Subject: wearable leg seat for standing jobs

Hello,

Our customers run assembly shops and warehouses where people stand all shift and have no room for a stool. We want to offer them a wearable seat. It is worn behind the legs, with one side for each leg. It walks with the wearer and carries him when he squats, while his own feet stay on the floor. We make components on our own lines and pay for tooling once, so hand work on each seat matters more to us than the number of tools. We plan 20,000 seats a year. It is a mid-priced product, so cost matters, but not above safety.

What it has to do:
- Carry 100 kg including clothing and tools, 490 N on each side.
- Weigh no more than 1.1 kg complete.
- Seat the wearer between 450 and 600 mm above the floor, with at least 40 mm of adjustment without tools.
- Measure no more than 1,000 mm from top to bottom when worn upright at its shortest setting, so that it ends at the hips.
- Keep its hard parts within 300 mm across both legs, so that people can pass between machines.

People must be able to walk between stations and climb stairs in it. It has to fit waists of 850 to 1,050 mm, and the wearer's own work shoes, with heels 70 to 85 mm wide.

The legs of the seat should stay straight while it is put on or carried. If someone forgets and sits down with them held straight, nothing may break.

It is used indoors on concrete, in ordinary workshop dust. There must be nothing to charge and nothing to oil.

Please send us a design with your reasons, and tell us plainly where it falls short.

Regards,
Product management

---

## What sitting does to one leg

Each side carries 490 N on its pad. The pad has to reach well behind the knee, and the line of force through its middle passes 204 mm from the knee axis: 490 N × 0.204 m = 100 N m. I rate the knee stop at 110 N m, which covers a sitter 20 mm further back.

Seated, the lower part leans about 21°, so that its foot lands behind the wearer's heel. I let the ground force lean up to 24° off the leg. Walking loads are small, but hip, knee and shoe link must then move freely.

## Where the weight goes

| Choice | Taken | Weighed against it | Why it loses |
|---|---|---|---|
| Knee stop | push rod with a 43.2 mm lever: 110 / 0.0432 = 2.5 kN | stop faces on the knee's 16 mm radius | 110 / 0.016 = 6.9 kN on small plastic faces |
| Stopping device | slider landing on a buffer | lockable gas strut | it takes the same 2.5 kN and adds seals, a valve and a control, for stepless heights nobody asked for |
| Seat height | telescopic lower leg | adjustable knee angle | the pad rises about 3.1 mm per degree, so 47 mm would tilt it by 15° |

The struts stand 135 mm apart. The pads are just under 130 mm wide, which gives 264 mm over both and leaves 6 mm between them. They hang from a waist belt on two webbing hangers. An elastic tie joins the pads, and elastic straps hold them to the thighs. A high stair step stretches the tie by an estimated four fifths, which is 276 mm on its loop of 345 mm. Tape keeps 75 mm of the loop stiff, so the other 270 mm must stretch by about 100%. The tie is therefore a soft elastic that stretches by 130%.

## A knee that runs free, then carries

The push rod is pinned in the thigh beam, 48 mm from the knee. Its toe sits in a slider that travels 63 mm down a track inside the shank. Over most of the bend nothing resists. In the last 5° the slider squeezes a polyurethane buffer by up to 4 mm, a quarter of its height. On the buffer's ring, 15 mm outside and 6 mm inside, 2.5 kN is 17 MPa. If the buffer gives way, the slider's skirt lands on the shank's floor at 83°.

The rod's toe bears directly in the slider's cradle, so the small slider pin only lifts the slider. Knee and rod turn on two hollow steel pins of one size. The knee has two flanged plain bushes: 2.1 kN over 10 × 20 mm is about 10 MPa, and they run dry.

For carrying, a thumb slide on the shin pushes two springy prongs into notches in the thigh's tongue. Their tips have 35° ramps, so a forgotten latch is forced open at an estimated 1.5 N m instead of breaking.

## Pad and beam against a leaning sitter

Pad and thigh beam are one moulding, which avoids a joint where the bending is high. The mould leaves the beam as an open channel, which twists easily, and a sitter 20 mm off the middle applies 490 N × 0.02 m = 10 N m of twist. A cover welded into the channel closes it to a box.

## Three heights and a level sole

The lower leg slides in the shank with 0.2 mm of play a side and locks at 0, 25 or 50 mm with a sprung button. At the tallest setting the shank's mouth sees 490 N × sin 24° × 145 mm = 29 N m. There the leg is an I-section 23 mm deep with 3.6 mm flanges, a section modulus of about 1,300 mm³. Bending and compression together come to about 24 MPa, against the 60 MPa I allow conditioned PA6-GF30 for a lasting load. At least 85 mm stays inside the shank.

Leg end and rubber sole are cut at 21°, so they lie flat when the wearer sits. A 200 mm crown allows 4° either way.

With the shank leaning 21°, the knee is 384 cos 21° − 33 sin 21° + 5.5 = 352 mm above the floor, and the pad's middle is 109 mm higher. Unloaded at the stop, that gives 461, 484 and 508 mm. The pad's side edges stand up to 15 mm higher.

## Keeping the strut behind the shoe

A link on the lower leg ends in a springy yoke round the heel, and a rubber loop runs from the yoke under the sole to the toe. Both pivots are free, and the link has three lengths, 15 mm apart. Standing at the shortest setting, the foot clears the link's low end by some 75 mm. Drawing the leg out by 50 mm leaves 75 − 50 = 25 mm there, and 55 mm with the hangers up, which lift the strut by 30 mm. Let right out, they lower it by 20 mm and leave only 25 − 20 = 5 mm, so the foot could catch the floor. At the tallest setting the hangers must therefore be no longer than drawn, unless the belt sits higher by as much. A leg 30 mm longer would start the seat at 489 mm, but at the tallest setting its foot could touch the floor in walking.

So short a leg carries the link's root high. Standing at the shortest setting, the link drops 126 mm, or 156 mm with the hangers up, and its stop lets it slope by 59°. A link of 170 mm would need 67° for the larger drop; this one is 185 mm at its shortest and needs 58°. That leaves the ankle almost no play, so a wearer who lifts the hangers right up sets the link to 200 mm, where it needs 51°.

## Materials and tools for 40,000 struts a year

| Pieces | Material | Process |
|---|---|---|
| Thigh, cover, shank, support, lower leg, latch bolt, lock button, link tubes, link bars | PA6-GF30 | injection moulding |
| Slider | PBT-GF30 | injection moulding |
| Latch slide, link button | acetal | injection moulding |
| Buffer; shoe loop | TPU; TPE | injection moulding |
| Heel yoke | unfilled PA6 | injection moulding |
| Foot | natural rubber | compression moulding |
| Hinge pins | bolt steel 23MnB4 | cold extruded and headed, hardened, plated |
| Button springs | hard-drawn stainless steel | coiled |
| Belt, hangers | polyester webbing | hot-cut and sewn |
| Tie, thigh straps | woven elastic webbing, softer for the tie | hot-cut and sewn |

Metal tubes would still need a knee fork, track, floor and pad joined to them. One shank moulding holds the first three and the lock holes, which suits a buyer who counts hand time. PBT takes up little water, so the slider keeps its fit.

Moulding wants draft and a telescope wants parallel walls. The bores therefore have narrow straight lands in their corners and drafted flats between them. The shank is cored from both ends, and its floor lies where the cores meet.

Bushes, spring pins, rivets, screws, O-rings and tapes are bought. There are no cables or hoses.

## Building it, and taking it apart

1. Sew the tapes to the straps, and the hangers to the belt.
2. Pin the slider to the support. Weld the cover into the thigh, press in the bushes and pin the support in place.
3. Press the buffer into the shank, and screw the latch together through the front wall.
4. Fit foot, spring and button to the lower leg, slide the shank over and drive the guard pin.
5. Lower the thigh into the shank, and fit the knee pin and its screw.
6. Build up the shoe link from bar, tube, yoke and loop, and rivet it to the lower leg. Then thread the harness.

The harness closes with hook and loop and comes off for washing. One screw frees each hinge pin. A guard pin driven on inward frees the telescope.

## Check against the brief

| Target | Verdict |
|---|---|
| 100 kg, 490 N a side | not met yet: the beam's corner at the cover's lower end is estimated at 60 to 70 MPa in compression, above my 60 MPa; its walls must be thickened there and then tested |
| 1.1 kg | missed: the pieces add up to an estimated 1.24 kg |
| Seat at 450 to 600 mm, 40 mm of adjustment | adjustment met: 47 mm; height to be checked under load: the leg gives 461 to 508 mm at the pad's middle, up to 523 mm at its edges, but a sitter bends the struts and may press the lowest setting below 450 mm |
| 1,000 mm at the shortest setting | met, but only just: 996 mm with the hangers as drawn; let right out, they add 20 mm and exceed it, so their loop tape must be shortened to stop them at the drawn length |
| Hard parts within 300 mm | met with the legs side by side: 264 mm |
| Walking and stairs | to be tested: at the tallest setting 25 mm stays under the foot with the hangers as drawn, but only 5 mm with them let right out, which could trip the wearer until the hangers have that stop; the tie stretches by 130% where a high stair step asks for about 100%; how hard it then pulls is not known |
| Waists of 850 to 1,050 mm | met: 770 to 1,160 mm |
| Heels of 70 to 85 mm | to be tested: 69 mm at rest, and the yoke must spring open to 85 mm |
| Stays straight, survives misuse | to be tested |
| No charging, no oiling | met; wear in dust to be tested |
| 20,000 a year, mid-priced | processes suit the volume; not costed, and the hand work on each seat is not timed: both must be worked out before tools are ordered |

Three further weak spots remain. The notch behind the knee is open at its sides and nearly shuts as the wearer sits, so it can pinch a finger. An earlier stop would raise the seat, so a moulded guard must keep fingers out of the notch at every knee angle, though it adds mass. A 100 kg wearer must not rest on one strut, which is sized for half of him. He may well do so when he leans to one side, so each strut must be sized again to hold 2 × 490 = 980 N without breaking. Some inside corners of the glass-filled mouldings are sharp; those under load must be rounded before the tools are cut, and watched in the load tests.

The model that follows does not show these changes yet. It should not be released before the struts are stronger, the knee is guarded, and tests show that leg and tie do not hinder a walker. Would you accept 1.24 kg plus what the strengthening and the guard add?

design.py (build123d, millimetres) builds the pieces and their assembly, and ends with product, the parts list, where each made piece names the folder of its shop programs. Its other words: bodies: what moves as one, the first standing still; joins: how the copies of a body hold; order: each copy with the way it comes from, and how far; show: about six seconds of the product at work; stands: false if it is held, hung or bolted down; mounted: what a wall, door or bench holds; slings: cloth or cord fast to two bodies; bends: pressed aside as the other moves; in_place: wound, tied or threaded where it sits; yearly: how many are made in a year; spec: the ratings, loads, sizes and flows of such a product; drives: what moves each axis. Part 1 of 3:

FILE: design.py
"""Wearable leg seat: two passive struts of glass-filled polyamide on a webbing harness.

The pieces are drawn with x forward and y to the wearer's left; in the assembly the wearer faces -y."""
import math
from functools import cache

from build123d import *


# ---- Stance and fits
SEAT_WIDTH, STRUT_PITCH = 264, 135
KNEE_Z = 472.5
LEAN = 0.5  # the shank's foot stands ahead of its knee
KNEE_BEND = 83  # the hard stop, which the buffer keeps the rated load just short of; the notch behind the knee shuts 3 further on
DRAFT = 0.6
PLAY = 0.2  # a side, in moulded guides
LEAD = 0.4  # lead-in chamfers
RUN = 0.2  # moulded holes that turn on a pin, on the diameter
OVERRUN = 1  # a telescope runs so far past its last hole, so that its guard pin takes no load
PIN_D, PIN_L, PIN_SHAFT, PIN_SEAT, PIN_BORE = 10, 32.3, 9.95, 10.05, 7.4  # the hollow pin of knee and support, and its moulded seats
PIN_FLANGE, PIN_FACE, PIN_COLLAR = (13, 1), 17.3, 8.5  # its flange lies in a collar on the left flank, so that the whole wall bears
PIN_END_ROOM = 0.3  # under its tip, so that the flange seats first
PIN_SCREW, PIN_SCREW_R = dict(d=2.5, length=5, head=6.5), 8.5  # thread-forming, with a flange head
SMALL_PIN_D = 3
SLIDER_PIN = dict(d=4, length=24, wall=0.5, lead=0.75, slot=0.48)  # ISO 13337 spring pin
FOOT_PIN = dict(d=2, length=24, wall=0.4, lead=0.45, slot=0.24)  # ISO 8752 spring pins, here and below
GUARD_PIN = dict(d=SMALL_PIN_D, length=6, wall=0.6, lead=0.6, slot=0.36)
LINK_GUARD_PIN = {**GUARD_PIN, "length": 8}
KNEE_BUSH = dict(bore=PIN_D, outer=12, length=10, flange=18, thick=1)  # flanged bushes, drawn as pressed in; cheeks and ears keep them there
LINK_BUSH = dict(bore=4, outer=5.5, length=4, flange=9.5, thick=0.75)
ROOT_RIVET = dict(d=4, grip=21, head=7, dome=1.2, roll=6)  # semi-tubular rivets, as set
YOKE_RIVET = dict(d=3, grip=10.2, head=5.5, dome=0.9, roll=4.5)
LOOP_RIVET = dict(d=4, grip=5.6, head=9, dome=0.8, roll=6)

# ---- Seat pad: a dish swept about an axis behind it (origin: the knee)
PAD_AXIS, PAD_R, PAD_TILT = (-210, 130), 232, 24  # the pad faces so far above level at its middle
PAD_W, PAD_LOW, PAD_HIGH, PAD_CORNER = SEAT_WIDTH - STRUT_PITCH, -93, 89, 46  # its ends, from its middle
DISH_R, DISH_ANGLE, CREASE_R, BRIM_ANGLE = 110, 27.5, 8, 9  # across it: the hollow, and a crease to its flatter brim
PAD_WALL, RIM_WALL, RIM_DEPTH, RIM_R = 2, 2.5, 6.5, 2.2
PAD_RIBS, PAD_RIB_T, GUSSET_DEPTH = (-28, 8, 58), 1.8, 22
TOP_SLOT, TOP_SLOT_AT, SLOT_EDGE = (33, 4), 78, 0.7
SIDE_SLOT, SIDE_SLOT_Y, SIDE_SLOT_ANGLE = (4, 26), 47, 31.5
PAD_BASE = 196  # a plane behind the whole pad, from its axis
LUG_W, LUG_SLOT, LUG_BAR, LUG_FRONT = 44, (32, 5), 5, 211  # takes the hanger behind the rim
KEEPER, KEEPER_AT, KEEPER_X, KEEPER_T, KEEPER_SLIT, KEEPER_GAP = (24, 37), -69, 28.5, 2.5, (1.8, 27), 30  # the oval over the thigh strap

# ---- Thigh beam
BEAM_FRONT, BEAM_FRONT_R = (23, 78), 450  # crest and radius of the arched front
BEAM_BACK = [(-24, 72, 100), (-17, 130, 120), (-44, 255, 30), (-33, 283)]  # x, z, radius
LOBE_X, LOBE_R = -44, 8
BEAM_HALF, BEAM_WALL, BEAM_EDGE = 16.5, 2.3, 3
BEAM_ROOM, UPPER_ROOM, ROOM_DRAFT = 13.6, 14.1, (0.72, 0.26)  # half widths of the channel, which opens backward and upward
LOBE_ROOM, LOBE_REACH = 11.8, 144  # round the support's pin the walls are thicker, up to so far from the pad's axis
BEAM_RIB_T, RIB_BACK = 1.7, 206  # the cross ribs under the pad end so far from its axis
COVER_T, COVER_ENDS, COVER_SHOULDER, COVER_LIP = 1.5, (56, 256), 71, 1.3  # welded into the channel, it makes a box that bears a sitter's lean
COVER_ROOM = (13.1, 11.3)  # half widths between its lips, above and below its shoulder
WELD_BITE, WELD_DEPTH, WELD_STEP, WELD_PILOT, WELD_PLAY = 0.3, 1.5, 1.2, 1, 0.1  # its shear joint: interference a side, collapse, the walls' step, lead-in
STEP_Z, STEP_ANGLE, STEP_R, SHELF_T = 17.6, 18, 3.5, 3.2  # the slanting step from beam to tongue
TONGUE_R, TONGUE_HALF, TONGUE_ROOM, TONGUE_WEB, NOSE_R = 15, 10.65, 6.4, (-35, 48), 2.5
HUB_R, HUB_RISE, HUB_RIB = 10.5, 1.2, 4  # the knee's eye is a barrel from plate to plate, tied to the front wall by a rib
BUSH_SEAT, LOBE_PIN, LOBE_BOSS, LOBE_SCREW = 9.95, (-30, 38), 9, -20  # the screw stands at this angle from the pin

# ---- Shank (origin: the knee, z along the telescope)
SHANK_L, SHANK_WALL, SHANK_DRAFT, SHANK_EDGE = 295, 2.2, 0.52, 3
KNEE_HALF, CHEEK_R, CHEEK_ROOM, CHEEK_BACK = 16.3, 16, 11.1, -12
FRONT_ANGLE, SHIN_ANGLE, SLANT_ANGLE, SHIN_R, HEEL_R = 10, 3, 24, 400, 20
BACK_X, MOUTH_D, MOUTH_W = -49, 31, 28
LEG_X, LEG_D, LEG_W, LEG_CORNER = -33, 23, 21, 2
PANEL_W, PANEL_Z, PANEL_DEPTH = 17, (-283, -176), 0.4  # the sunk field on the shin
SLIDER_X, TRACK_D, TRACK_W, TRACK_LAND = -34.5, 23.2, 25.8, 2.2  # the slider's track has straight lands in its corners
FLOOR_TOP, FLOOR_T, FLOOR_RIB, FLOOR_RIBS = -148.5, 4.5, (2.4, 4), (-5, 0, 5)  # it ends on a floor that all four walls carry, ribbed both ways underneath
GUIDE_TOP, GUIDE_RIB, FRONT_RIB, POCKET_LOW = -54, 2, 3.8, (-215, -255)
SIDE_FLAT, BACK_FLAT, FRONT_FLAT = (-7.5, 9.5), 10.4, (2.2, 8.2)  # drafted flats between the bore's straight lands
BACK_TOP, SLOT_LOW = -78, -128  # the back wall has two slots for the support's fins, too narrow for a finger
LOCK_Z, LOCK_PITCH, LOCK_STEPS, LOCK_HOLE, LOCK_LAND = -175, 25, 3, 11, 2.4  # three seat heights; each hole is dished down to its land
GUARD_X, GUARD_Z = -39.5, -280
GUARD_LAND = 1  # the right rear land reaches so far past the guard pin's axis, and holds the pin close to the leg

# ---- Knee latch (x out of the shank's front, z along it, from the knee)
FRONT_WALL, BAR_TOP, BAR_LOW, BAR_R = 5.5, -11.5, -21, 2.5  # the cross bar stops the knee when straight, and backs the bolt
RECESS_W, RECESS_LOW, RECESS_DEPTH = 22, -55, 2
LATCH_TRAVEL, LATCH_SCREW_Z, LATCH_BOSS = 4.5, -39.5, 5.4  # screw and boss
LATCH_PLAY = 0.3  # slide and bolt, screwed together, leave the wall between them so much room
THUMB_RIBS = [(-31.5, 8, 2.4), (-39.5, 3, 1.2), (-44.5, 3, 1.2)]  # place, width, height
BOLT_W, BOLT_T, BOLT_TIP, BOLT_LOW, BOLT_SOCKET = 20.6, 3.4, -14, -56.5, 1.6
PRONG_W, PRONG_ROOT, PRONG_BITE, PRONG_RAMP = (5, 3), -39, 1, (1.6, 35)  # width at root and tip; the ramp's width and angle
STEM_W, PRONG_RELIEF = 8.4, 8  # the screw's stem between the prongs; behind their notches the tongue's plates fall away at this angle
ORING_D, ORING_CORD, ORING_Z, ORING_GROOVE = 4, 2, -50.5, 1.4
SCREW_D, SCREW_L = 2.2, 8

# ---- Support, slider and buffer
SUPPORT_L, SUPPORT_W, SUPPORT_WALL, EYE_R = 101.5, 13, 2.4, 8.5
TOE_R, TOE_HOLE = 6.5, 4.8  # the toe bears in the slider's cradle; its pin only lifts the slider
SUPPORT_RIBS, SUPPORT_FRONT, SPINE_W, SPINE_TOP = (-40, -68), (11, -30), 18, -16  # its back and its toe are wider
FIN_T, FIN_BACK = 2, [(-12, -17), (-13, -88.5)]
SLIDER_TOP, SLIDER_ROOF, SLIDER_POCKET, SLIDER_VAULT, CRADLE = 4.5, 4.5, (17, 17.4), 1.5, (11, 2)
BUFFER_D, BUFFER_BORE, BUFFER_PROUD, SPIGOT_L = 15, 6, 4, 4

# ---- Lower leg and foot (origin: middle of the leg's lower end)
LEG_LOW, LEG_L, LEG_BACK, LEG_RIB_T = -384, 225.5, 2.6, 2
LEG_WALL, CHANNEL_TOP = (2.6, 3.8), 100  # the channel's walls thicken from the foot up, as the moment grows
LEG_RIBS, STOP_RIB = (72, 84), (24.5, 3)  # the thick rib stops the shoe link
LEG_FLANGE, LEG_WEB, FLANGE_TAPER = (3.6, 2), 2.4, 157  # inside the shank it is an I-section, whose flanges thin toward the top
EAR_X, EAR_Z, EAR_R = 14.5, 45, 6  # the ears hold the shoe link
GROOVE_DEPTH, POCKET_FLOOR = 3, 2.2
BUTTON = dict(body=12.8, length=10.5, nose=10.6, tip=9.8, dome=1.5, bore=7, deep=9, core=5)
LOCK_SPRING = dict(wire=0.6, outer=6.4, active_coils=10, free_length=26)
SOLE, SOLE_ANGLE, SOLE_CROWN = 5.5, 21, 200  # sole and leg's end lie level when the wearer sits; the crown allows 4 degrees more or less
END_PLATE, END_WEB, END_R, END_HEEL = 2.6, 4.4, 2, (-8, 1.5)  # the leg's slanted end; its heel is flat from this x on, and rounded
FOOT_WALL, FOOT_TOP, FOOT_GRIP, FOOT_PIN_AT, TREAD = 2, 18, 0.2, (-7, 2.4), (2, 1.2, 5)  # tread: width, depth, pitch

# ---- Shoe link (origin: its root, x along it)
LINK_ANGLE, LINK_L = 43, 185
LINK_PITCH, LINK_STEPS = 15, 3  # three lengths
TUBE_START, TUBE_END, TUBE_H, TUBE_W, TUBE_EDGE, TUBE_FLOOR, TUBE_RELIEF = 26, 155, 24.5, 15, 1.5, 89, 0.7
ROOT_W, ROOT_BOSS, ROOT_WALL = 9, 10, 1.9
LINK_OFFSET = (TUBE_W - ROOT_W) / 2  # the tube is set toward the other leg
BAR_START, BAR_H, BAR_W, BAR_WALL, BAR_END_R, BAR_BOSS, BAR_TAPER, BAR_HOLE = 92, 18.4, 9, 1.6, 7, 8, 17, (163, -4, 3)
BAR_NOTCH = (-12, -4.5)  # under the bar, behind its round end
LINK_LOCK_X, LINK_GUARD_X, LINK_HOLE, FINGER_DISH, GUARD_BOSS = 100, 146, 9, (11.4, 1), (7, 1.5)
LINK_BUTTON = dict(body=10.4, length=11, nose=8.6, tip=2.8, dome=0.7, bore=3.4, deep=8.5, core=2.4)
LINK_BUTTON_W = 5.4  # between its flats
LINK_SPRING = dict(wire=0.35, outer=3, active_coils=14, free_length=20)

# ---- Heel yoke and shoe loop
YOKE_BACK, YOKE_T, YOKE_H, YOKE_RISE, YOKE_ANGLE = 8.5, 3, 10, 3, 2
YOKE_ARCS = ((54, 30), (26, 60))  # radius, angle
YOKE_LUG_T, YOKE_LUG_R = 4, 5
DISC_X, DISC_D, DISC_T, DISC_EDGE, DISC_RECESS = 43, 17, 4, 1.2, (9, 0.8)
LOOP_T, LOOP_EYE_D, LOOP_EYE_T, EYE_RECESS, CORD_W = 3.6, 13, 3.6, (9.4, 1), 4.5  # the rivet's head lies sunk in the eye, so that only rubber meets the shoe
LOOP_FORK, LOOP_WAIST, RING_X, RING, RING_W = 66, (54, 15), 118, (24, 36), 6  # the ring is stretched over the toe

# ---- Harness
WEB_T, SEAM, TAPE_T, TAPE_GRAMS = 1.5, 0.05, 1, 0.0003  # every strap closes with hook tape on its tail and loop tape under it
BELT_W, BELT_TOP, BELT_BACK, BELT_LAP, BELT_DROOP = 45, 996, 180, 35, 3
BELT_CORNER, BELT_FLANK, BELT_FRONT_R = (35, 55), (150, 35), 132  # bends: radius, angle
BELT_TAIL, BELT_HOOK, BELT_TAPE_W = 130, 70, 38  # its tail runs on round the back
BELT_FACING, STRAP_FACING = (2, 11), (10, 22)  # sewn inside the belt's left flank and at each side of a keeper: from and over so many degrees
STRAP_W, STRAP_X, STRAP_Z, STRAP_LAP, STRAP_SPLAY = 30, 23.5, 158, 24, 3.4
STRAP_END, STRAP_FLANK, STRAP_TAIL, STRAP_TAPE_W = (65, 70), (110, 20), 30, 25  # its tail runs so many degrees into the front bend
HANGER_W, HANGER_TURN = 30, 3.5
HANGER_TAIL, HANGER_HOOK, HANGER_LOOP, HANGER_BARE = 90, 40, 150, 25  # its tail turns up behind it; the last of it before the lug has no tape
TIE_W, TIE_R, TIE_RISE = 22, 5.2, 11
TIE_NECK, TIE_WING, TIE_FOLD, TIE_FOLD_R = 9, 14, 19, 4  # its spare length lies folded behind the pads
TIE_LAP, TIE_HOOK, TIE_TAPE_W = 75, 40, 20


def sin(a):
    return math.sin(math.radians(a))


def cos(a):
    return math.cos(math.radians(a))


def tan(a):
    return math.tan(math.radians(a))


def turned(point, a):
    """A point (x, z), turned from x toward z."""
    return (point[0] * cos(a) - point[1] * sin(a), point[0] * sin(a) + point[1] * cos(a))


# ---- Places that follow from the sizes
PAD = Plane((PAD_AXIS[0], 0, PAD_AXIS[1]), x_dir=(0, 1, 0), z_dir=(cos(PAD_TILT), 0, sin(PAD_TILT)))
FRONT = Rot(0, FRONT_ANGLE, 0)
LUG_AT = PAD.from_local_coords((0, PAD_HIGH - RIM_WALL / 2, LUG_FRONT - LUG_SLOT[1] - LUG_BAR / 2))
BOLT_X = CHEEK_R - FRONT_WALL - LATCH_PLAY  # the bolt's face toward the wall
YOKE_HALF = YOKE_ARCS[0][0] * sin(YOKE_ARCS[0][1]) + YOKE_ARCS[1][0] * (1 - sin(YOKE_ARCS[0][1])) - YOKE_T / 2 - 0.3  # at its discs, inside
LINK_BORE = (BAR_H + 2 * PLAY, BAR_W + 2 * PLAY)
BORE_D, BORE_W = LEG_D + 2 * PLAY, LEG_W + 2 * PLAY
LOBE_SCREW_AT = tuple(a + b for a, b in zip(LOBE_PIN, turned((PIN_SCREW_R, 0), LOBE_SCREW)))
KNEE_SCREW_AT = (0, -PIN_SCREW_R)


def slider_z(bend):
    x, z = turned(LOBE_PIN, bend - LEAN)
    return z - math.sqrt(SUPPORT_L**2 - (x - SLIDER_X) ** 2)


SLIDER_FOOT = slider_z(KNEE_BEND) - FLOOR_TOP
SLIDER_SKIRT = SLIDER_FOOT - TOE_R - SLIDER_ROOF
FLOOR_LOW = FLOOR_TOP - FLOOR_T


def spread(z):
    """How far the track's walls lie behind its lands at z, above the floor."""
    return 0.1 + (z - FLOOR_TOP) * tan(SHANK_DRAFT)


def relief(z):
    """How deep the bore's flats lie behind its lands at z, below the floor."""
    return 0.1 + (FLOOR_LOW - z) * tan(SHANK_DRAFT)


def flank(z):
    return KNEE_HALF + z * (KNEE_HALF - MOUTH_W / 2) / SHANK_L


def step_z(x):
    return STEP_Z - x * tan(STEP_ANGLE)


def link_floor(x):
    """The depth of the link tube's room below its axis."""
    return LINK_BORE[0] / 2 + TUBE_RELIEF + (x - TUBE_FLOOR) * tan(SHANK_DRAFT)


def leg_room(z):
    """Half the width of the lower leg's channel, at its open front."""
    return LEG_W / 2 - LEG_WALL[0] - (LEG_WALL[1] - LEG_WALL[0]) * z / CHANNEL_TOP


LOCK_SEAT = LEG_X - BORE_D / 2
LOCK_FITTED = LEG_X + LEG_D / 2 - POCKET_FLOOR - (LOCK_SEAT + BUTTON["length"] - BUTTON["deep"])
LINK_SEAT = link_floor(LINK_LOCK_X - LINK_BUTTON["body"] / 2)
LINK_FITTED = BAR_H / 2 - BAR_WALL + LINK_SEAT - LINK_BUTTON["length"] + LINK_BUTTON["deep"]
EAR_ROOM = leg_room(EAR_Z)
ROOT_HALF = EAR_ROOM - PLAY - LINK_BUSH["thick"]


# ---- Features that several pieces use
def outline(*corners):
    """A sketch through corners (x, y) or (x, y, radius)."""
    with BuildSketch() as sketch:
        with BuildLine():
            Polyline([c[:2] for c in corners], close=True)
        make_face()
        for x, y, r in (c for c in corners if len(c) > 2):
            fillet(sketch.vertices().sort_by_distance((x, y, 0))[0], r)
    face = sketch.face()
    return Sketch([face if face.normal_at().Z > 0 else -face])


def rib_outline(root, angle, thickness, reach=150):
    """A rib as seen from the side. It thins along angle, the way its steel leaves."""
    ends = [(-20, thickness / 2 + 20 * tan(DRAFT)), (reach, max(thickness / 2 - reach * tan(DRAFT), 0.05))]
    corners = [turned(p, angle) for p in (*((s, -h) for s, h in ends), *ends[::-1])]
    return outline(*((root[0] + x, root[1] + z) for x, z in corners))


def slab(side_view, half, *slopes):
    """A side view (x, z) made 2 x half wide at the origin. Each slope (by x, by z) is a pair of drafted flanks."""
    with BuildPart() as part:
        with BuildSketch(Plane.XZ):
            add(side_view)
        extrude(amount=half + 8 * bool(slopes), both=True)
        for by_x, by_z in slopes:
            for side in (1, -1):
                split(bisect_by=Plane((0, side * half, 0), z_dir=(by_x, -side, by_z)))
    return part.part


def tapered(sketch, plane, depth, taper=DRAFT):
    with BuildPart() as part:
        with BuildSketch(plane):
            add(sketch)
        extrude(amount=depth, taper=taper)
    return part.part


def pad_of(width, height, radius=0, at=(0, 0)):
    with BuildSketch() as sketch:
        with Locations(at):
            RectangleRounded(width, height, radius) if radius else Rectangle(width, height)
    return sketch.sketch


def bevelled(width, height, bevel, at):
    with BuildSketch() as sketch:
        add(pad_of(width, height, at=at))
        chamfer(sketch.vertices(), bevel)
    return sketch.sketch


def rod(d, start, end, taper=0):
    """A pin, boss or cored hole, d across at its start."""
    way = Vector(end) - Vector(start)
    with BuildPart() as part:
        with Locations(Plane(start, z_dir=way)):
            if taper:
                Cone(d / 2, d / 2 - way.length * tan(taper), way.length, align=(Align.CENTER, Align.CENTER, Align.MIN))
            else:
                Cylinder(d / 2, way.length, align=(Align.CENTER, Align.CENTER, Align.MIN))
    return part.part


def cross_hole(d, x, z, y0, y1):
    return rod(d, (x, y0, z), (x, y1, z))


def pin_hole(d, x, z, floor, mouth, reach=0.5):
    """A cross hole from y = floor to y = mouth, where it has a lead-in. Its core pin reaches on beyond the mouth."""
    depth, way = abs(mouth - floor), math.copysign(1, mouth - floor)
    with BuildPart() as hole:
        with BuildSketch(Plane((x, mouth, z), z_dir=(0, 0, way), x_dir=(1, 0, 0))):
            add(outline((0, -depth), (d / 2, -depth), (d / 2, -LEAD), (d / 2 + LEAD + 0.3, 0.3), (d / 2 + LEAD + 0.3, reach), (0, reach)))
        revolve(axis=Axis((x, 0, z), (0, 1, 0)))
    return hole.part


def pin_seat(at, screw, reach=0.5):
    """A hinge pin goes in from the left, up to its flange, and its seat on the right is blind. Beside it lies the pilot hole of its screw."""
    shoulder = PIN_FACE - PIN_FLANGE[1]
    with BuildPart() as seat:
        add(pin_hole(PIN_SEAT, *at, PIN_FACE - PIN_L - PIN_END_ROOM, shoulder, 0.4))
        add(cross_hole(PIN_FLANGE[0] + RUN, *at, shoulder, PIN_FACE + reach))
        add(cross_hole(0.8 * PIN_SCREW["d"], *screw, PIN_FACE - PIN_SCREW["length"] - 0.8, PIN_FACE + reach))
    return seat.part


def pin_collar(at, screw, reach=0):
    """It stands round the pin's flange and under the head of its screw."""
    with BuildPart() as collar:
        for d, place in ((2 * PIN_COLLAR, at), (PIN_SCREW["head"] + 1, screw)):
            add(cross_hole(d, *place, PIN_FACE - 2, PIN_FACE + reach))
    return collar.part


def frustum(low, high):
    """Between two level rectangles (x0, x1, y0, y1, z)."""
    with BuildPart() as part:
        for x0, x1, y0, y1, z in (low, high):
            with BuildSketch(Plane.XY.offset(z)):
                with Locations(((x0 + x1) / 2, (y0 + y1) / 2)):
                    Rectangle(abs(x1 - x0), abs(y1 - y0))
        loft(ruled=True)
    return part.part


def flank_edges(part):
    """The edges round the two flanks of a slab."""
    return ShapeList(e for f in part.faces() if abs(f.normal_at().Y) > 0.99 for e in f.outer_wire().edges())


def band(run, thickness, start=(0, 0), first=0):
    """The edge view of a band, from one of its legs on. Its middle line is a run of straights (length,) and bends (radius, angle)."""
    point, heading, sides = Vector(start), 0, {1: [], -1: []}
    for leg in run:
        if len(leg) == 1:
            marks = [(point, heading), (point + Vector(turned((leg[0], 0), heading)), heading)]
        else:
            radius = math.copysign(leg[0], leg[1])
            centre = point + Vector(turned((0, radius), heading))
            marks = [(centre + Vector(turned((0, -radius), a)), a) for a in (heading, heading + leg[1] / 2, heading + leg[1])]
        for side, legs in sides.items():
            legs.append([p + Vector(turned((0, side * thickness / 2), a)) for p, a in marks])
        point, heading = marks[-1]
    sides = {side: legs[first:] for side, legs in sides.items()}
    with BuildSketch() as sketch:
        with BuildLine():
            for points in sides[1] + sides[-1]:
                Line(*points) if len(points) == 2 else ThreePointArc(*points)
            Line(sides[1][0][0], sides[-1][0][0])
            Line(sides[1][-1][-1], sides[-1][-1][-1])
        make_face()
    return sketch.sketch


# ---- Thigh: seat pad and beam in one moulding
@cache
def dish(depth):
    """All that lies behind the seat's face by more than depth."""
    hollow, axis = DISH_R + depth, -(PAD_R + DISH_R)
    centre = Vector(axis, 0) + Vector(turned((DISH_R + CREASE_R, 0), DISH_ANGLE))
    crease = [centre - Vector(turned((CREASE_R - depth, 0), a)) for a in (DISH_ANGLE, (DISH_ANGLE + BRIM_ANGLE) / 2, BRIM_ANGLE)]
    brim = crease[-1] + Vector(turned((0, PAD_W / 2 + 2 - crease[-1].Y), BRIM_ANGLE))
    with BuildPart() as part:
        with BuildSketch(Plane((PAD_AXIS[0], 0, PAD_AXIS[1]))):
            with BuildLine():
                ThreePointArc((crease[0].X, -crease[0].Y), (axis + hollow, 0), crease[0])
                for side in (1, -1):
                    ThreePointArc(*((p.X, side * p.Y) for p in crease))
                    Polyline(*((p.X, side * p.Y) for p in (crease[-1], brim)), (brim.X, side * PAD_W), (0, side * PAD_W), (0, 0))
            make_face()
        revolve(axis=Axis((PAD_AXIS[0], 0, PAD_AXIS[1]), (0, 1, 0)))
    return part.part


@cache
def pad_prism(inset, taper):
    """The pad's outline, drawn along the line of the mould."""
    grow = (PAD_R - PAD_BASE) * tan(taper) - inset
    shape = pad_of(PAD_W + 2 * grow, PAD_HIGH - PAD_LOW + 2 * grow, PAD_CORNER + grow, (0, (PAD_HIGH + PAD_LOW) / 2))
    return tapered(shape, PAD.offset(PAD_BASE), 60, taper)


def across_pad(low, high, at=0):
    """A side view of the slice of the pad between two heights along it; it widens toward the back."""
    corners = [(at, low - 3), (at + 280, low), (at + 280, high), (at, high + 3)]
    return outline(*((PAD_AXIS[0] + x, PAD_AXIS[1] + z) for x, z in (turned(p, PAD_TILT) for p in corners)))


def pad_point(along, out):
    x, z = turned((out, along), PAD_TILT)
    return (PAD_AXIS[0] + x, PAD_AXIS[1] + z)


def keeper_window():
    """The room under the strap keeper."""
    with BuildPart() as part:
        with BuildSketch(PAD.offset(PAD_BASE)):
            side = [(KEEPER[0] / 2 + 0.3 - inset, KEEPER_AT + along) for inset, along in ((5.3, -17), (0, -8), (0, 8), (5.3, 17))]
            add(outline(*side, *((-y, along) for y, along in side[::-1])))
        extrude(amount=50)
        slot = across_pad(KEEPER_AT - KEEPER_GAP / 2, KEEPER_AT + KEEPER_GAP / 2)
        add(slab(slot, KEEPER[0]), mode=Mode.INTERSECT)
        split(bisect_by=Plane.YZ.offset(KEEPER_X - KEEPER_T), keep=Keep.BOTTOM)
    return part.part


def lug_slot(reach=0):
    plane = Plane(PAD.from_local_coords((0, PAD_HIGH + 1 + reach, LUG_FRONT - LUG_SLOT[1] / 2)), x_dir=(0, 1, 0), z_dir=-PAD.y_dir)
    return tapered(pad_of(*LUG_SLOT), plane, RIM_WALL + 1.5 + reach, 0)


@cache
def seat_pad():
    with BuildPart() as hollow:
        add(pad_prism(RIM_WALL, DRAFT))
        add(dish(PAD_WALL), mode=Mode.INTERSECT)
    with BuildSketch() as rib_views:
        for along in PAD_RIBS:
            add(rib_outline(pad_point(along, PAD_R), PAD_TILT + 180, PAD_RIB_T, 40))
    with BuildPart() as gussets:
        with BuildSketch(Plane((PAD_AXIS[0], 0, PAD_AXIS[1]))):
            deep, shallow = -(PAD_R - GUSSET_DEPTH), -(PAD_R + 9.5)
            add(outline((deep, -BEAM_HALF), (deep, BEAM_HALF), (shallow, PAD_W / 2), (-PAD_R - 20, PAD_W / 2), (-PAD_R - 20, -PAD_W / 2), (shallow, -PAD_W / 2)))
        revolve(axis=Axis((PAD_AXIS[0], 0, PAD_AXIS[1]), (0, 1, 0)))
        add(slab(rib_views.sketch, PAD_W), mode=Mode.INTERSECT)
        add(dish(PAD_WALL / 2), mode=Mode.INTERSECT)
        add(pad_prism(RIM_WALL / 2, DRAFT), mode=Mode.INTERSECT)
        add(slab(below_pad(PAD_RIBS[-1] - BEAM_RIB_T), BEAM_HALF - 1), mode=Mode.SUBTRACT)
    with BuildPart() as pad:
        add(pad_prism(0, DRAFT))
        add(dish(0), mode=Mode.INTERSECT)
        base = pad.faces().sort_by(Axis(PAD.origin, PAD.z_dir))[0]
        sides = [f for f in pad.faces() if abs(f.normal_at().dot(PAD.z_dir)) < 0.1]
        rim = [e for f in sides for e in f.edges() if e.distance_to(base) > 1]
        fillet(rim, RIM_R)
        add(dish(RIM_DEPTH), mode=Mode.SUBTRACT)
        add(hollow.part, mode=Mode.SUBTRACT)
        add(gussets.part)
        # Hanger lug
        lug = Plane(PAD.from_local_coords((0, PAD_HIGH - RIM_WALL / 2, LUG_FRONT)), x_dir=(0, 1, 0), z_dir=-PAD.z_dir)
        add(tapered(pad_of(LUG_W, RIM_WALL - 0.1, 0.8), lug, LUG_SLOT[1] + LUG_BAR))
        add(lug_slot(), mode=Mode.SUBTRACT)
        # Strap slots
        side_at = (PAD_R + TIE_RISE) * sin(SIDE_SLOT_ANGLE - PAD_TILT)
        with BuildSketch(PAD.offset(PAD_BASE)):
            add(pad_of(*TOP_SLOT, 1.2, (0, TOP_SLOT_AT)))
            for side in (1, -1):
                add(pad_of(*SIDE_SLOT, 1.2, (side * SIDE_SLOT_Y, side_at)))
        extrude(amount=60, mode=Mode.SUBTRACT)
        seat = pad.faces().filter_by(lambda f: f.normal_at().dot(PAD.z_dir) > 0.5).sort_by(SortBy.AREA)[-1]
        fillet([edge for slot in seat.inner_wires() for edge in slot.edges()], SLOT_EDGE)
    return pad.part


def keeper():
    with BuildPart() as part:
        with BuildSketch(PAD.offset(PAD_BASE)):
            with Locations((0, KEEPER_AT)):
                Ellipse(KEEPER[0] / 2, KEEPER[1] / 2)
        with BuildSketch(PAD.offset(PAD_BASE + 50)):
            with Locations((0, KEEPER_AT)):
                Ellipse(KEEPER[0] / 2 - 50 * tan(DRAFT), KEEPER[1] / 2 - 50 * tan(DRAFT))
        loft(ruled=True)
        split(bisect_by=Plane.YZ.offset(KEEPER_X), keep=Keep.BOTTOM)
        add(dish(PAD_WALL / 2), mode=Mode.SUBTRACT)
        add(tapered(pad_of(*KEEPER_SLIT, 0.8, (0, KEEPER_AT)), PAD.offset(PAD_BASE), 50, 0), mode=Mode.SUBTRACT)
    return part.part


def disc_of(centre, radius):
    with BuildSketch() as sketch:
        with Locations(Location(centre, 180)):
            Circle(radius)
    return sketch.sketch


def behind_front(depth):
    """A side view of all that lies behind the beam's arched front by more than depth."""
    return disc_of((BEAM_FRONT[0] - BEAM_FRONT_R, BEAM_FRONT[1]), BEAM_FRONT_R - depth)


BEAM_JOINT = PAD_LOW + RIM_WALL / 2  # the beam's front wall ends in the pad's rim
OPENING, CLOSING, CROWNED = (tan(DRAFT), 0), (-tan(DRAFT), 0), ((0, tan(DRAFT)), (0, -tan(DRAFT)))


def below_pad(along=BEAM_JOINT):
    return outline(*(pad_point(*p) for p in ((-400, -50), (-400, 400), (along, 400), (along, -50))))


def below(z):
    return pad_of(400, 400, at=(0, z - 200))


def above_step(height):
    """A side view of all above a line along the step."""
    return outline((-150, step_z(-150) + height), (60, step_z(60) + height), (60, 320), (-150, 320))


def within(out, draft=0):
    """A side view of all that lies less than out from the pad's axis, along the line of the mould."""
    return outline(*(pad_point(*p) for p in ((-400, -50), (-400, out + 400 * tan(draft)), (400, out - 400 * tan(draft)), (400, -50))))


BACK_AND_UP, THICK_WALLS = (-tan(ROOM_DRAFT[0]), tan(ROOM_DRAFT[1])), within(LOBE_REACH, DRAFT)


def channel(side_view, by=0, narrow=THICK_WALLS):
    """A side view, made as wide as the beam's channel, or so much wider a side."""
    with BuildPart() as part:
        add(slab(side_view - narrow, BEAM_ROOM + by, BACK_AND_UP))
        add(slab(side_view, UPPER_ROOM + by, CLOSING), mode=Mode.INTERSECT)
        add(slab(side_view & below(COVER_SHOULDER + 20), LOBE_ROOM + by, BACK_AND_UP))
    return part.part


def beam_side():
    return outline((LOBE_X, step_z(LOBE_X), LOBE_R), (40, step_z(40)), (40, BEAM_BACK[-1][1]), *BEAM_BACK[::-1])


def along_back(shallow, deep, past=0):
    """A side view of the strip between two depths under the beam's back, as long as the cover and so much past its ends."""
    low, high = COVER_ENDS
    with BuildSketch() as strip:
        add(Pos(shallow, 0) * beam_side())
        add(Pos(deep, 0) * beam_side(), mode=Mode.SUBTRACT)
        add(pad_of(100, high - low + 2 * past, at=(-50, (low + high) / 2)), mode=Mode.INTERSECT)
    return strip.sketch


def weld_step():
    """The step in the side walls that locates the cover. Its lower end, where the edge is pressed hardest, runs out in a ramp."""
    def on_back(z, depth):
        return (LOBE_X + depth + (z - step_z(LOBE_X)) * (BEAM_BACK[0][0] - LOBE_X) / (BEAM_BACK[0][1] - step_z(LOBE_X)), z)

    low = COVER_ENDS[0] - PLAY
    run_out = outline(on_back(low, -1), on_back(low, WELD_STEP), on_back(low - 10, -1))
    return channel(along_back(-1, WELD_STEP, PLAY) + run_out, WELD_BITE + WELD_PLAY, below(COVER_SHOULDER))


def beam_ribs(places):
    with BuildSketch() as ribs:
        for along in places:
            add(rib_outline(pad_point(along, math.sqrt(PAD_R**2 - along**2)), PAD_TILT + 180, BEAM_RIB_T, 50))
    return ribs.sketch


def knee_hub():
    """A side view of the barrel round the knee's bushes. It takes the pin's pull of 2 kN over the tongue's whole width."""
    low, top = HUB_RISE - HUB_R, HUB_RISE - HUB_R + HUB_RIB
    with BuildSketch() as hub:
        add(disc_of((0, HUB_RISE), HUB_R))
        add(outline((-1, low + 0.1), (2 * HUB_R, low - 0.2), (2 * HUB_R, top), (HUB_R + 0.1, top), (HUB_R - 0.1, HUB_RISE + 1), (-1, HUB_RISE)))
    return hub.sketch.rotate(Axis.Z, PAD_TILT)


@cache
def beam_pockets():
    """Side views of the channel: the room between its ribs, and the narrower one between the plates of the tongue and the bosses of the support's pin."""
    with BuildSketch() as upper:
        add(disc_of(PAD_AXIS, PAD_R - 1))
        add(below_pad(BEAM_JOINT + 1), mode=Mode.SUBTRACT)
    with BuildSketch() as lower:
        add(behind_front(BEAM_WALL))
        add(below_pad(BEAM_JOINT + 1), mode=Mode.INTERSECT)
    with BuildSketch() as ribs:
        add(beam_ribs((BEAM_JOINT, *PAD_RIBS)))
        add(within(RIB_BACK), mode=Mode.SUBTRACT)
    with BuildSketch() as boss:
        with Locations(Location(LOBE_PIN, PAD_TILT)):
            Circle(LOBE_BOSS)
            add(outline((-LOBE_BOSS + 0.05, 0.8), (-LOBE_BOSS - 1.5, -20), (LOBE_BOSS + 1.5, -20), (LOBE_BOSS - 0.05, 0.8)))
    with BuildSketch() as room:
        add([upper.sketch, lower.sketch])
        add(above_step(SHELF_T), mode=Mode.INTERSECT)
        add([ribs.sketch, boss.sketch], mode=Mode.SUBTRACT)
    with BuildSketch() as narrow:
        add(behind_front(BEAM_WALL))
        add(pad_of(200, 100, at=(-50, 10)), mode=Mode.INTERSECT)
        add(knee_hub(), mode=Mode.SUBTRACT)
    return room.sketch, narrow.sketch


def lobe_pockets():
    """They core out the corners under the bosses of the support's pin."""
    corners = [turned(p, PAD_TILT) for p in ((-12, 0.2 - LOBE_BOSS), (7.5, -LOBE_BOSS), (7.5, -16.5), (-12, -16.7))]
    side = outline(*((LOBE_PIN[0] + x, LOBE_PIN[1] + z) for x, z in corners))
    return slab(side, BEAM_ROOM, CLOSING) - slab(side, TONGUE_HALF, OPENING)


def latch_notch(y0, y1):
    """Where a prong of the latch bolt enters a plate of the tongue."""
    width = BOLT_T + LATCH_PLAY + 0.1
    with BuildPart() as part:
        with Locations(Rot(0, FRONT_ANGLE - LEAN, 0) * Pos(BOLT_X - BOLT_T + width / 2, (y0 + y1) / 2, BOLT_TIP + LATCH_TRAVEL + 0.1)):
            Box(width, abs(y1 - y0), 8, align=(Align.CENTER, Align.CENTER, Align.MAX))
    return part.part


def prong_relief():
    """A prong that has been forced out of its notch runs down this slope, and lies free while the wearer sits."""
    side = outline(*(turned(p, PAD_TILT) for p in ((3, HUB_RISE + 1), (-20, HUB_RISE + 1.3), (-20, -20), (3, -20)))) - knee_hub()
    return slab(side, TONGUE_ROOM - 0.3, turned((-tan(PRONG_RELIEF), 0), PAD_TILT))


def bush_seat(side, reach=5):
    with BuildPart() as seat:
        add(pin_hole(KNEE_BUSH["outer"], 0, 0, 0, side * BUSH_SEAT))
        add(cross_hole(KNEE_BUSH["flange"] + RUN, 0, 0, side * BUSH_SEAT, side * (BUSH_SEAT + reach)))
    return seat.part


@cache
def make_thigh():
    with BuildSketch() as lower:
        add(beam_side())
        add(behind_front(0), mode=Mode.INTERSECT)
        add(below_pad(), mode=Mode.INTERSECT)
    with BuildSketch() as upper:
        add(beam_side())
        add(disc_of(PAD_AXIS, PAD_R - PAD_WALL / 4), mode=Mode.INTERSECT)
        add(below_pad(), mode=Mode.SUBTRACT)
    with BuildSketch() as tongue_side:
        nose = [turned(p, LEAN - FRONT_ANGLE) for p in ((BOLT_X - 1, 0), (BOLT_X - 1, BAR_TOP + 0.05), (CHEEK_R + 2, BAR_TOP + 0.05))]
        x, slope = TONGUE_WEB
        add(outline((x, step_z(x)), (-3, step_z(x) + (x + 3) * tan(slope)), *nose, (30, step_z(30) + STEP_R + 1.5), (x, step_z(x) + 1)))
        add(disc_of((0, 0), TONGUE_R))
        add(behind_front(0), mode=Mode.INTERSECT)
        fillet(tongue_side.vertices().sort_by_distance((*nose[2], 0))[0], NOSE_R)
    with BuildSketch() as corner:
        add(behind_front(-0.05))
        add(above_step(-0.05), mode=Mode.INTERSECT)
        fillet(corner.vertices().sort_by(Axis.Y)[0], STEP_R)
    wide, narrow = beam_pockets()
    with BuildPart() as beam:
        add(slab(lower.sketch, BEAM_HALF, OPENING))
        fillet(flank_edges(beam.part).filter_by(lambda e: e.length > 100 and e.center().X > 0), BEAM_EDGE)
        add(slab(corner.sketch, BEAM_HALF + 1), mode=Mode.INTERSECT)
        add(slab(upper.sketch, BEAM_HALF, OPENING))
        add(slab(tongue_side.sketch, TONGUE_HALF, OPENING))
        add(channel(wide), mode=Mode.SUBTRACT)
        add(slab(narrow, TONGUE_ROOM, BACK_AND_UP), mode=Mode.SUBTRACT)
        add(pin_collar(LOBE_PIN, LOBE_SCREW_AT))
        for side in (1, -1):
            add(bush_seat(side), mode=Mode.SUBTRACT)
        for room in (weld_step(), latch_notch(-20, 20), prong_relief(), lobe_pockets(), pin_seat(LOBE_PIN, LOBE_SCREW_AT)):
            add(room, mode=Mode.SUBTRACT)
    with BuildPart() as thigh:
        add(seat_pad())
        add(beam.part)
        add(keeper())
        add(keeper_window(), mode=Mode.SUBTRACT)
    return thigh.part


def make_beam_cover():
    """Its edges are a shear joint, 0.3 a side wider than the channel. It is drawn as moulded and laid in, with its shoulders on the steps of the walls.
    The horn sinks it by WELD_DEPTH, until it is flush, while the nest backs the walls; nothing lies under it, and the flash runs inside."""
    face, shoulder, tip = -WELD_DEPTH, WELD_STEP, WELD_STEP + WELD_PILOT
    with BuildPart() as cover:
        add(channel(along_back(face, shoulder), WELD_BITE, below(COVER_SHOULDER + PLAY)))
        add(channel(along_back(shoulder, tip), -WELD_PLAY, below(COVER_SHOULDER + PLAY)))
        hollow, thick_end = along_back(face + COVER_T, tip + 1, 1), below(COVER_SHOULDER + PLAY + COVER_LIP)
        for side_view, half in zip((hollow - thick_end, hollow), COVER_ROOM):
            add(slab(side_view, half, OPENING), mode=Mode.SUBTRACT)
    return cover.part


# ---- Shank
def meeting(x0, slope0, x1, slope1):
    """Where two lines x = x0 + slope * z cross."""
    z = (x1 - x0) / (slope0 - slope1)
    return (x0 + slope0 * z, z)


def on_line(line, z):
    return (line[0] + line[1] * z, z)


def shank_lines(inset):
    """Back, slant, front and shin of the shank's side view, each as x at the knee's height and slope."""
    shin = BACK_X + MOUTH_D - inset + SHANK_L * tan(SHIN_ANGLE)
    return ((BACK_X + inset, 0), ((inset - CHEEK_R) / cos(SLANT_ANGLE), tan(SLANT_ANGLE)),
            ((CHEEK_R - inset) / cos(FRONT_ANGLE), tan(FRONT_ANGLE)), (shin, tan(SHIN_ANGLE)))


def shank_side():
    back, slant, front, shin = shank_lines(0)
    over = [turned((CHEEK_R, 0), a) for a in (-FRONT_ANGLE, 90, 180 - SLANT_ANGLE)]
    heel, kink = meeting(*back, *slant), meeting(*front, *shin)
    with BuildSketch() as side:
        with BuildLine():
            Polyline(over[2], heel, on_line(back, -SHANK_L - 5), on_line(shin, -SHANK_L - 5), kink, over[0])
            ThreePointArc(*over)
        make_face()
        fillet(side.vertices().sort_by_distance((*heel, 0))[0], HEEL_R)
        fillet(side.vertices().sort_by_distance((*kink, 0))[0], SHIN_R)
    return side.sketch


WIDENING = (0, tan(SHANK_DRAFT))


def spigot():
    """It stands on the floor, and the buffer is pressed over it."""
    r, bore, lean = BUFFER_BORE / 2 + 0.15, BUFFER_BORE / 4, SPIGOT_L * tan(DRAFT)
    with BuildPart() as part:
        with BuildSketch(Plane.XZ):
            add(outline((bore, 0), (r, 0), (r - lean, SPIGOT_L - 0.6), (r - 0.6, SPIGOT_L), (bore + lean, SPIGOT_L)))
        revolve(axis=Axis.Z)
    return Pos(SLIDER_X, 0, FLOOR_TOP) * part.part


@cache
def shank_room(top=30):
    """The room above the floor, with two pockets that run on down behind the shin. Every face but the track's straight lands leans outward as it rises."""
    _, _, front, shin = shank_lines(SHANK_WALL)
    thick, (wide_low, low) = CHEEK_R - FRONT_WALL, POCKET_LOW
    ramp = turned((thick, RECESS_LOW - 2), -FRONT_ANGLE)

    def rear(z):
        return (SLIDER_X - TRACK_D / 2 - spread(z), z)

    def fore(z, by=0):
        return (SLIDER_X + TRACK_D / 2 + spread(z) + by, z)

    side = outline(rear(top), rear(FLOOR_TOP), fore(FLOOR_TOP), (LEG_X + BORE_D / 2 - PLAY, low), on_line(shin, low), (*meeting(*front, *shin), SHIN_R + SHANK_WALL),
                   meeting(*front, ramp[0] - ramp[1] * tan(1), tan(1)), ramp,
                   turned((thick, BAR_TOP), -FRONT_ANGLE), turned((30, BAR_TOP), -FRONT_ANGLE), (30, top))
    # Behind the cheeks the side walls are thin, but for a rib that guides the slider
    rib_foot = GUIDE_RIB + 2 * (spread(GUIDE_TOP) - spread(wide_low))
    with BuildSketch() as behind_cheeks:
        add(outline(rear(top), rear(FLOOR_TOP), fore(FLOOR_TOP), fore(GUIDE_TOP), fore(GUIDE_TOP, GUIDE_RIB), fore(wide_low, rib_foot),
                    *(on_line((CHEEK_BACK, tan(SHANK_DRAFT)), z) for z in (wide_low, top))))
        add(side, mode=Mode.INTERSECT)
    with BuildSketch() as lands:
        with Locations((SLIDER_X, 0)):
            Rectangle(TRACK_D + 2.4, TRACK_W + 2.4)
            Rectangle(TRACK_D, TRACK_W, mode=Mode.SUBTRACT)
            Rectangle(2 * TRACK_D, TRACK_W - 2 * TRACK_LAND, mode=Mode.SUBTRACT)
            Rectangle(TRACK_D - 2 * TRACK_LAND, 2 * TRACK_W, mode=Mode.SUBTRACT)
    with BuildPart() as room:
        add(slab(side, CHEEK_ROOM, WIDENING))
        add(slab(behind_cheeks.sketch, TRACK_W / 2 + spread(0), WIDENING))
        add(tapered(lands.sketch, Plane.XY.offset(FLOOR_TOP), GUIDE_TOP - FLOOR_TOP, 0), mode=Mode.SUBTRACT)
        add(spigot(), mode=Mode.SUBTRACT)
        # A rib on the shin carries the floor, and the lower leg's top bears on it
        rib = outline((SLIDER_X, FLOOR_TOP), (SLIDER_X, -SHANK_L), (0, -SHANK_L), (0, FLOOR_TOP))
        add(slab(rib, FRONT_RIB / 2 - spread(0), (0, -tan(SHANK_DRAFT))), mode=Mode.SUBTRACT)
    return room.part


def leg_section(play=0):
    """The lower leg's outline, which narrows toward its round back corners."""
    x, front, back = LEG_D / 2 + play, LEG_W / 2 + play, LEG_W / 2 - LEG_D * tan(DRAFT) + play
    return outline((x, -front), (x, front), (-x, back, LEG_CORNER), (-x, -back, LEG_CORNER))

@cache
def leg_bore(reach=1):
    """Straight lands guide the lower leg at every height; between them the flats are drafted toward the mouth."""
    plane, depth, out = Plane((LEG_X, 0, FLOOR_LOW), x_dir=(1, 0, 0), z_dir=(0, 0, -1)), FLOOR_LOW + SHANK_L + reach, relief(FLOOR_LOW)
    (x0, x1), (y0, y1), half = SIDE_FLAT, FRONT_FLAT, BORE_W / 2 + out - 0.05
    flats = [*(bevelled(x1 - x, half, 1.2, ((x + x1) / 2, side * half / 2)) for side, x in ((-1, x0), (1, GUARD_X - LEG_X + GUARD_LAND))),
             bevelled(6, BACK_FLAT, 1.2, (3 - BORE_D / 2 - out, 0)),
             *(bevelled(4, y1 - y0, 0.6, (BORE_D / 2 + out - 2, side * (y0 + y1) / 2)) for side in (1, -1))]
    with BuildPart() as bore:
        add(tapered(leg_section(PLAY), plane, depth, 0))
        for flat in flats:
            add(tapered(flat, plane, depth, -SHANK_DRAFT))
        add(tapered(pad_of(BORE_D + 2 * LEAD, BORE_W + 2 * LEAD, LEG_CORNER + LEAD, (LEG_X, 0)), Plane.XY.offset(-SHANK_L), 3 * LEAD, 45))
        for at in FLOOR_RIBS:
            for rib in (pad_of(FLOOR_RIB[0], 2 * LEG_W, at=(SLIDER_X - LEG_X + at, 0)), pad_of(2 * LEG_D, FLOOR_RIB[0], at=(0, at))):
                add(tapered(rib, plane, FLOOR_RIB[1], 1), mode=Mode.SUBTRACT)
    return bore.part


LOCK_HOLES = [LOCK_Z - k * LOCK_PITCH for k in range(LOCK_STEPS)]


def latch_recess():
    """The thumb slide's recess and the slot for its boss. Their upper walls are level."""
    slot = (LATCH_BOSS + 3 * PLAY, LATCH_SCREW_Z - LATCH_BOSS / 2 - 1, LATCH_SCREW_Z + LATCH_TRAVEL + LATCH_BOSS / 2 + PLAY, CHEEK_R - FRONT_WALL - 0.5)
    with BuildPart() as part:
        for width, low, high, floor in ((RECESS_W, RECESS_LOW, BAR_LOW, CHEEK_R - RECESS_DEPTH), slot):
            depth = CHEEK_R + 1 - floor
            for out, top in ((floor, high), (floor + depth, high + depth * tan(FRONT_ANGLE + DRAFT))):
                with BuildSketch(Plane(FRONT * Plane.YZ.offset(out).location)):
                    add(pad_of(width, top - low, 0.6, (0, (top + low) / 2)))
            loft(ruled=True)
    return part.part


def bar_edges():
    """Rounds the cross bar that the tongue's nose lands on."""
    with BuildSketch() as side:
        add(outline((CHEEK_R - BAR_R, BAR_TOP + 1), (CHEEK_R + 1, BAR_TOP + 1), (CHEEK_R + 1, BAR_LOW - 1), (CHEEK_R - RECESS_DEPTH, BAR_LOW - 1), (CHEEK_R - RECESS_DEPTH, BAR_LOW), (CHEEK_R - BAR_R, BAR_TOP)))
        add(outline((0, BAR_TOP), (CHEEK_R - 0.1, BAR_TOP, BAR_R - 0.2), (CHEEK_R - 0.1, BAR_LOW, RECESS_DEPTH - 0.2), (0, BAR_LOW)), mode=Mode.SUBTRACT)
    return slab(side.sketch.rotate(Axis.Z, -FRONT_ANGLE), RECESS_W / 2 - 0.6)


def shin_panel(reach=1):
    shin, (low, high) = shank_lines(PANEL_DEPTH)[3], PANEL_Z
    x, z = on_line(shin, (low + high) / 2)
    plane = Plane((x, 0, z), x_dir=(0, 1, 0), z_dir=(cos(SHIN_ANGLE), 0, -sin(SHIN_ANGLE)))
    return tapered(pad_of(PANEL_W, high - low, 1.5), plane, reach, -15)


def back_openings(reach=3):
    """The back wall's top edge, the slots for the support's fins, and the lock holes in their finger dishes."""
    inside, slot = SLIDER_X - TRACK_D / 2 + 0.5, FIN_T + 1.6
    with BuildPart() as openings:
        with BuildSketch(Plane.YZ.offset(inside)):
            add(pad_of(TRACK_W - 0.2, 30, 1, (0, BACK_TOP + 15)))
            with Locations([(side * (SPINE_W - FIN_T) / 2, (BACK_TOP + SLOT_LOW) / 2 + slot) for side in (1, -1)]):
                SlotOverall(BACK_TOP - SLOT_LOW + 2 * slot, slot, rotation=90)
        extrude(amount=BACK_X - reach - inside)
        for z in LOCK_HOLES:
            land, r = LOCK_SEAT - relief(z) - LOCK_LAND, LOCK_HOLE / 2
            rim = r + land - BACK_X + 0.2
            with BuildSketch(Plane.XY.offset(z)):
                add(outline((LOCK_SEAT + 1, 0), (LOCK_SEAT + 1, r), (land, r), (BACK_X - 0.2, rim), (BACK_X - reach, rim), (BACK_X - reach, 0)))
            revolve(axis=Axis((0, 0, z), (1, 0, 0)))
    return openings.part


def guard_hole(reach=5):
    return cross_hole(SMALL_PIN_D, GUARD_X, GUARD_Z, 1 - BORE_W / 2, -MOUTH_W / 2 - reach)


@cache
def make_shank():  # front and back are crowned by the mould's draft
    with BuildPart() as shank:
        for way in (1, -1):
            add(tapered(shank_side(), Plane.XZ, way * (KNEE_HALF + 1)))
        for side in (1, -1):
            split(bisect_by=Plane((0, side * KNEE_HALF, 0), z_dir=(0, -side, flank(1) - KNEE_HALF)))
        fillet(flank_edges(shank.part).filter_by(lambda e: e.center().Z > -SHANK_L), SHANK_EDGE)
        split(bisect_by=Plane.XY.offset(-SHANK_L))
        chamfer(shank.faces().sort_by(Axis.Z)[0].edges(), 0.4)
        add(pin_collar((0, 0), KNEE_SCREW_AT))
        for room in (shank_room(), leg_bore(), latch_recess(), bar_edges(), shin_panel(), back_openings(), pin_seat((0, 0), KNEE_SCREW_AT), guard_hole()):
            add(room, mode=Mode.SUBTRACT)
    return shank.part


def make_latch_slide():
    top, low, back = BAR_LOW - LATCH_TRAVEL, RECESS_LOW, CHEEK_R - RECESS_DEPTH
    with BuildPart() as slide:
        add(tapered(pad_of(RECESS_W - 2 * PLAY, top - low, 0.8, (0, (top + low) / 2)), Plane.YZ.offset(back), RECESS_DEPTH, 1))
        for z, width, height in THUMB_RIBS:
            add(tapered(pad_of(RECESS_W - 4, width, 1.2, (0, z)), Plane.YZ.offset(CHEEK_R), height, 25))
        add(rod(LATCH_BOSS, (back, 0, LATCH_SCREW_Z), (BOLT_X - BOLT_SOCKET, 0, LATCH_SCREW_Z), DRAFT))
        add(rod(0.8 * SCREW_D, (BOLT_X - BOLT_SOCKET, 0, LATCH_SCREW_Z), (BOLT_X - BOLT_T + SCREW_L + 0.6, 0, LATCH_SCREW_Z)), mode=Mode.SUBTRACT)
    return slide.part


def make_latch_bolt():
    """Its two long, tapered prongs hold the knee straight. Above about 1.5 N m their ramps spring them inward, with a strain of 1%, past the tongue's plates."""
    face, back, outer = Plane.YZ.offset(BOLT_X), BOLT_X - BOLT_T, TONGUE_ROOM + PRONG_BITE
    (root_w, tip_w), (ramp_w, ramp_angle), stem_top = PRONG_W, PRONG_RAMP, LATCH_SCREW_Z + STEM_W / 2
    inner = BOLT_W / 2 - root_w
    half = [(BOLT_W / 2, BOLT_LOW, 1), (BOLT_W / 2, PRONG_ROOT), (outer, BOLT_TIP - LATCH_TRAVEL - 1), (outer, BOLT_TIP, 0.6), (outer - tip_w, BOLT_TIP, 0.6),
            (inner, stem_top), (inner, PRONG_ROOT, 0.5), (STEM_W / 2, PRONG_ROOT, 0.5), (STEM_W / 2, stem_top, 3)]
    with BuildPart() as bolt:
        add(tapered(outline(*half, *((-y, *rest) for y, *rest in half[::-1])), face, -BOLT_T, 1))
        with BuildSketch(Plane.XY.offset(BOLT_TIP + 1)):
            for side in (1, -1):
                add(outline((back - 0.5, side * (outer - ramp_w - 0.5 * tan(ramp_angle))), (back + (ramp_w + 1) / tan(ramp_angle), side * (outer + 1)), (back - 0.5, side * (outer + 1))))
        extrude(amount=-LATCH_TRAVEL - 1.5, mode=Mode.SUBTRACT)
        with BuildSketch(face):
            with Locations((0, LATCH_SCREW_Z)):
                Circle(LATCH_BOSS / 2 + 0.05)
        extrude(amount=-BOLT_SOCKET, mode=Mode.SUBTRACT)
        add(rod(SCREW_D + 0.2, (BOLT_X, 0, LATCH_SCREW_Z), (0, 0, LATCH_SCREW_Z)), mode=Mode.SUBTRACT)
        # The O-ring in this groove is squeezed by 15% against the wall, so that the latch stays where it is put and slides under a thumb
        with BuildSketch(face):
            with Locations((0, ORING_Z)):
                Circle(ORING_D / 2 + ORING_CORD + 0.45)
                Circle(ORING_D / 2 - 0.15, mode=Mode.SUBTRACT)
        extrude(amount=-ORING_GROOVE, mode=Mode.SUBTRACT)
    return bolt.part


# ---- Knee support: origin at its upper pin. Under the rated load it pushes the slider on to the buffer with 2.5 kN
def fin_groove(reach=8):
    """The room between the fins, where the shank's back wall stands when the wearer sits."""
    room = SPINE_W / 2 - FIN_T - TOE_R * tan(DRAFT)
    return slab(outline((-TOE_R - reach, SPINE_TOP + 2), (-TOE_R, SPINE_TOP + 2), (-TOE_R, -SUPPORT_L), (-TOE_R - reach, -SUPPORT_L)), room, CLOSING)


def make_support():
    """An I-section with two fins along its back, drawn from its middle to both sides."""
    flange = SUPPORT_WALL - TOE_R
    with BuildSketch() as side:
        add(outline((EYE_R, 0), (-EYE_R + 0.4, -2.5), (0.3 - TOE_R, SPINE_TOP), (0.3 - TOE_R, -SUPPORT_L), (TOE_R - 0.3, -SUPPORT_L), (*SUPPORT_FRONT, 100)))
        Circle(EYE_R)
    with BuildSketch() as spine:
        add(outline((flange, SPINE_TOP, 0.8), (-TOE_R, SPINE_TOP), (*FIN_BACK[0], 1.5), (*FIN_BACK[1], 8), (0.5 - TOE_R, -SUPPORT_L - 2), (flange, -SUPPORT_L)))
        add(disc_of((0, -SUPPORT_L), TOE_R))
    with BuildSketch() as pockets:
        add(outline((flange + 0.3, 0), (flange + 0.3, -SUPPORT_L), *((x - SUPPORT_WALL, z) for x, z in ((TOE_R, -SUPPORT_L), SUPPORT_FRONT, (EYE_R, 0)))))
        Circle(EYE_R + 0.5, mode=Mode.SUBTRACT)
        add(disc_of((0, -SUPPORT_L), TOE_R + 0.3), mode=Mode.SUBTRACT)
        with Locations([(0, z) for z in SUPPORT_RIBS]):
            Rectangle(40, 1.6, mode=Mode.SUBTRACT)
        fillet(pockets.vertices().filter_by(lambda v: abs(v.Y - SUPPORT_FRONT[1]) > 1), 0.8)
    with BuildPart() as support:
        for way in (1, -1):
            add(tapered(side.sketch, Plane.XZ, way * SUPPORT_W / 2))
            add(tapered(spine.sketch, Plane.XZ, way * SPINE_W / 2))
            for cell in pockets.faces():
                add(tapered(cell, Plane.XZ.offset(way * SUPPORT_W / 2), way * (SUPPORT_WALL - SUPPORT_W) / 2), mode=Mode.SUBTRACT)
        add(fin_groove(), mode=Mode.SUBTRACT)
        add(pin_hole(PIN_D + RUN, 0, 0, -SPINE_W, SUPPORT_W / 2), mode=Mode.SUBTRACT)
        for way in (1, -1):
            add(rod(TOE_HOLE, (0, way * SPINE_W / 2, -SUPPORT_L), (0, 0, -SUPPORT_L), DRAFT), mode=Mode.SUBTRACT)
    return support.part


def slider_fork():
    """The room for the support, with the cradle on its floor."""
    floor, (width, rise) = -TOE_R - 0.3, CRADLE
    cradle = [(-width / 2 - 1, floor), (-width / 2, floor + rise), (width / 2, floor + rise), (width / 2 + 1, floor)]
    with BuildSketch() as side:
        add(outline((-15, floor), *cradle, (15, floor), (15, SLIDER_TOP + 1), (-15, SLIDER_TOP + 1)))
        Circle(TOE_R + 0.03)
    return slab(side.sketch, SPINE_W / 2 + PLAY - floor * tan(DRAFT), (0, tan(DRAFT)))


SLIDER_L, SLIDER_W = TRACK_D - 2 * PLAY, TRACK_W - 2 * PLAY


def slider_hole(reach=0.5):
    return pin_hole(SLIDER_PIN["d"], 0, 0, -SLIDER_W / 2 - 1, SLIDER_W / 2, reach)


def make_slider():  # its skirt lands on the shank's floor close to the walls, and shuts the shank's back when the knee is straight
    with BuildPart() as pocket:
        add(tapered(pad_of(*SLIDER_POCKET, 4), Plane.XY.offset(-SLIDER_FOOT), SLIDER_SKIRT))
        fillet(pocket.faces().sort_by(Axis.Z)[-1].edges(), SLIDER_VAULT)
    with BuildPart() as slider:
        add(tapered(pad_of(SLIDER_L, SLIDER_W, 0.8), Plane.XY.offset(SLIDER_TOP), -SLIDER_FOOT - SLIDER_TOP))
        add(slider_fork(), mode=Mode.SUBTRACT)
        add(pocket.part, mode=Mode.SUBTRACT)
        add(slider_hole(), mode=Mode.SUBTRACT)
    return slider.part


def hinge_pin_outline():
    """The outside of its section (radius, length), from the tip to the flange."""
    shaft, flange, neck = PIN_SHAFT / 2, PIN_FLANGE[0] / 2, PIN_L - PIN_FLANGE[1]
    return [(shaft - 0.3, 0), (shaft, 0.3), (shaft, neck - 0.2), (shaft + 0.2, neck), (flange, neck), (flange, PIN_L)]


def make_hinge_pin():
    with BuildPart() as pin:
        with BuildSketch(Plane.XZ):
            add(outline((PIN_BORE / 2, 0), *hinge_pin_outline(), (PIN_BORE / 2, PIN_L)))
        revolve(axis=Axis.Z)
    return pin.part
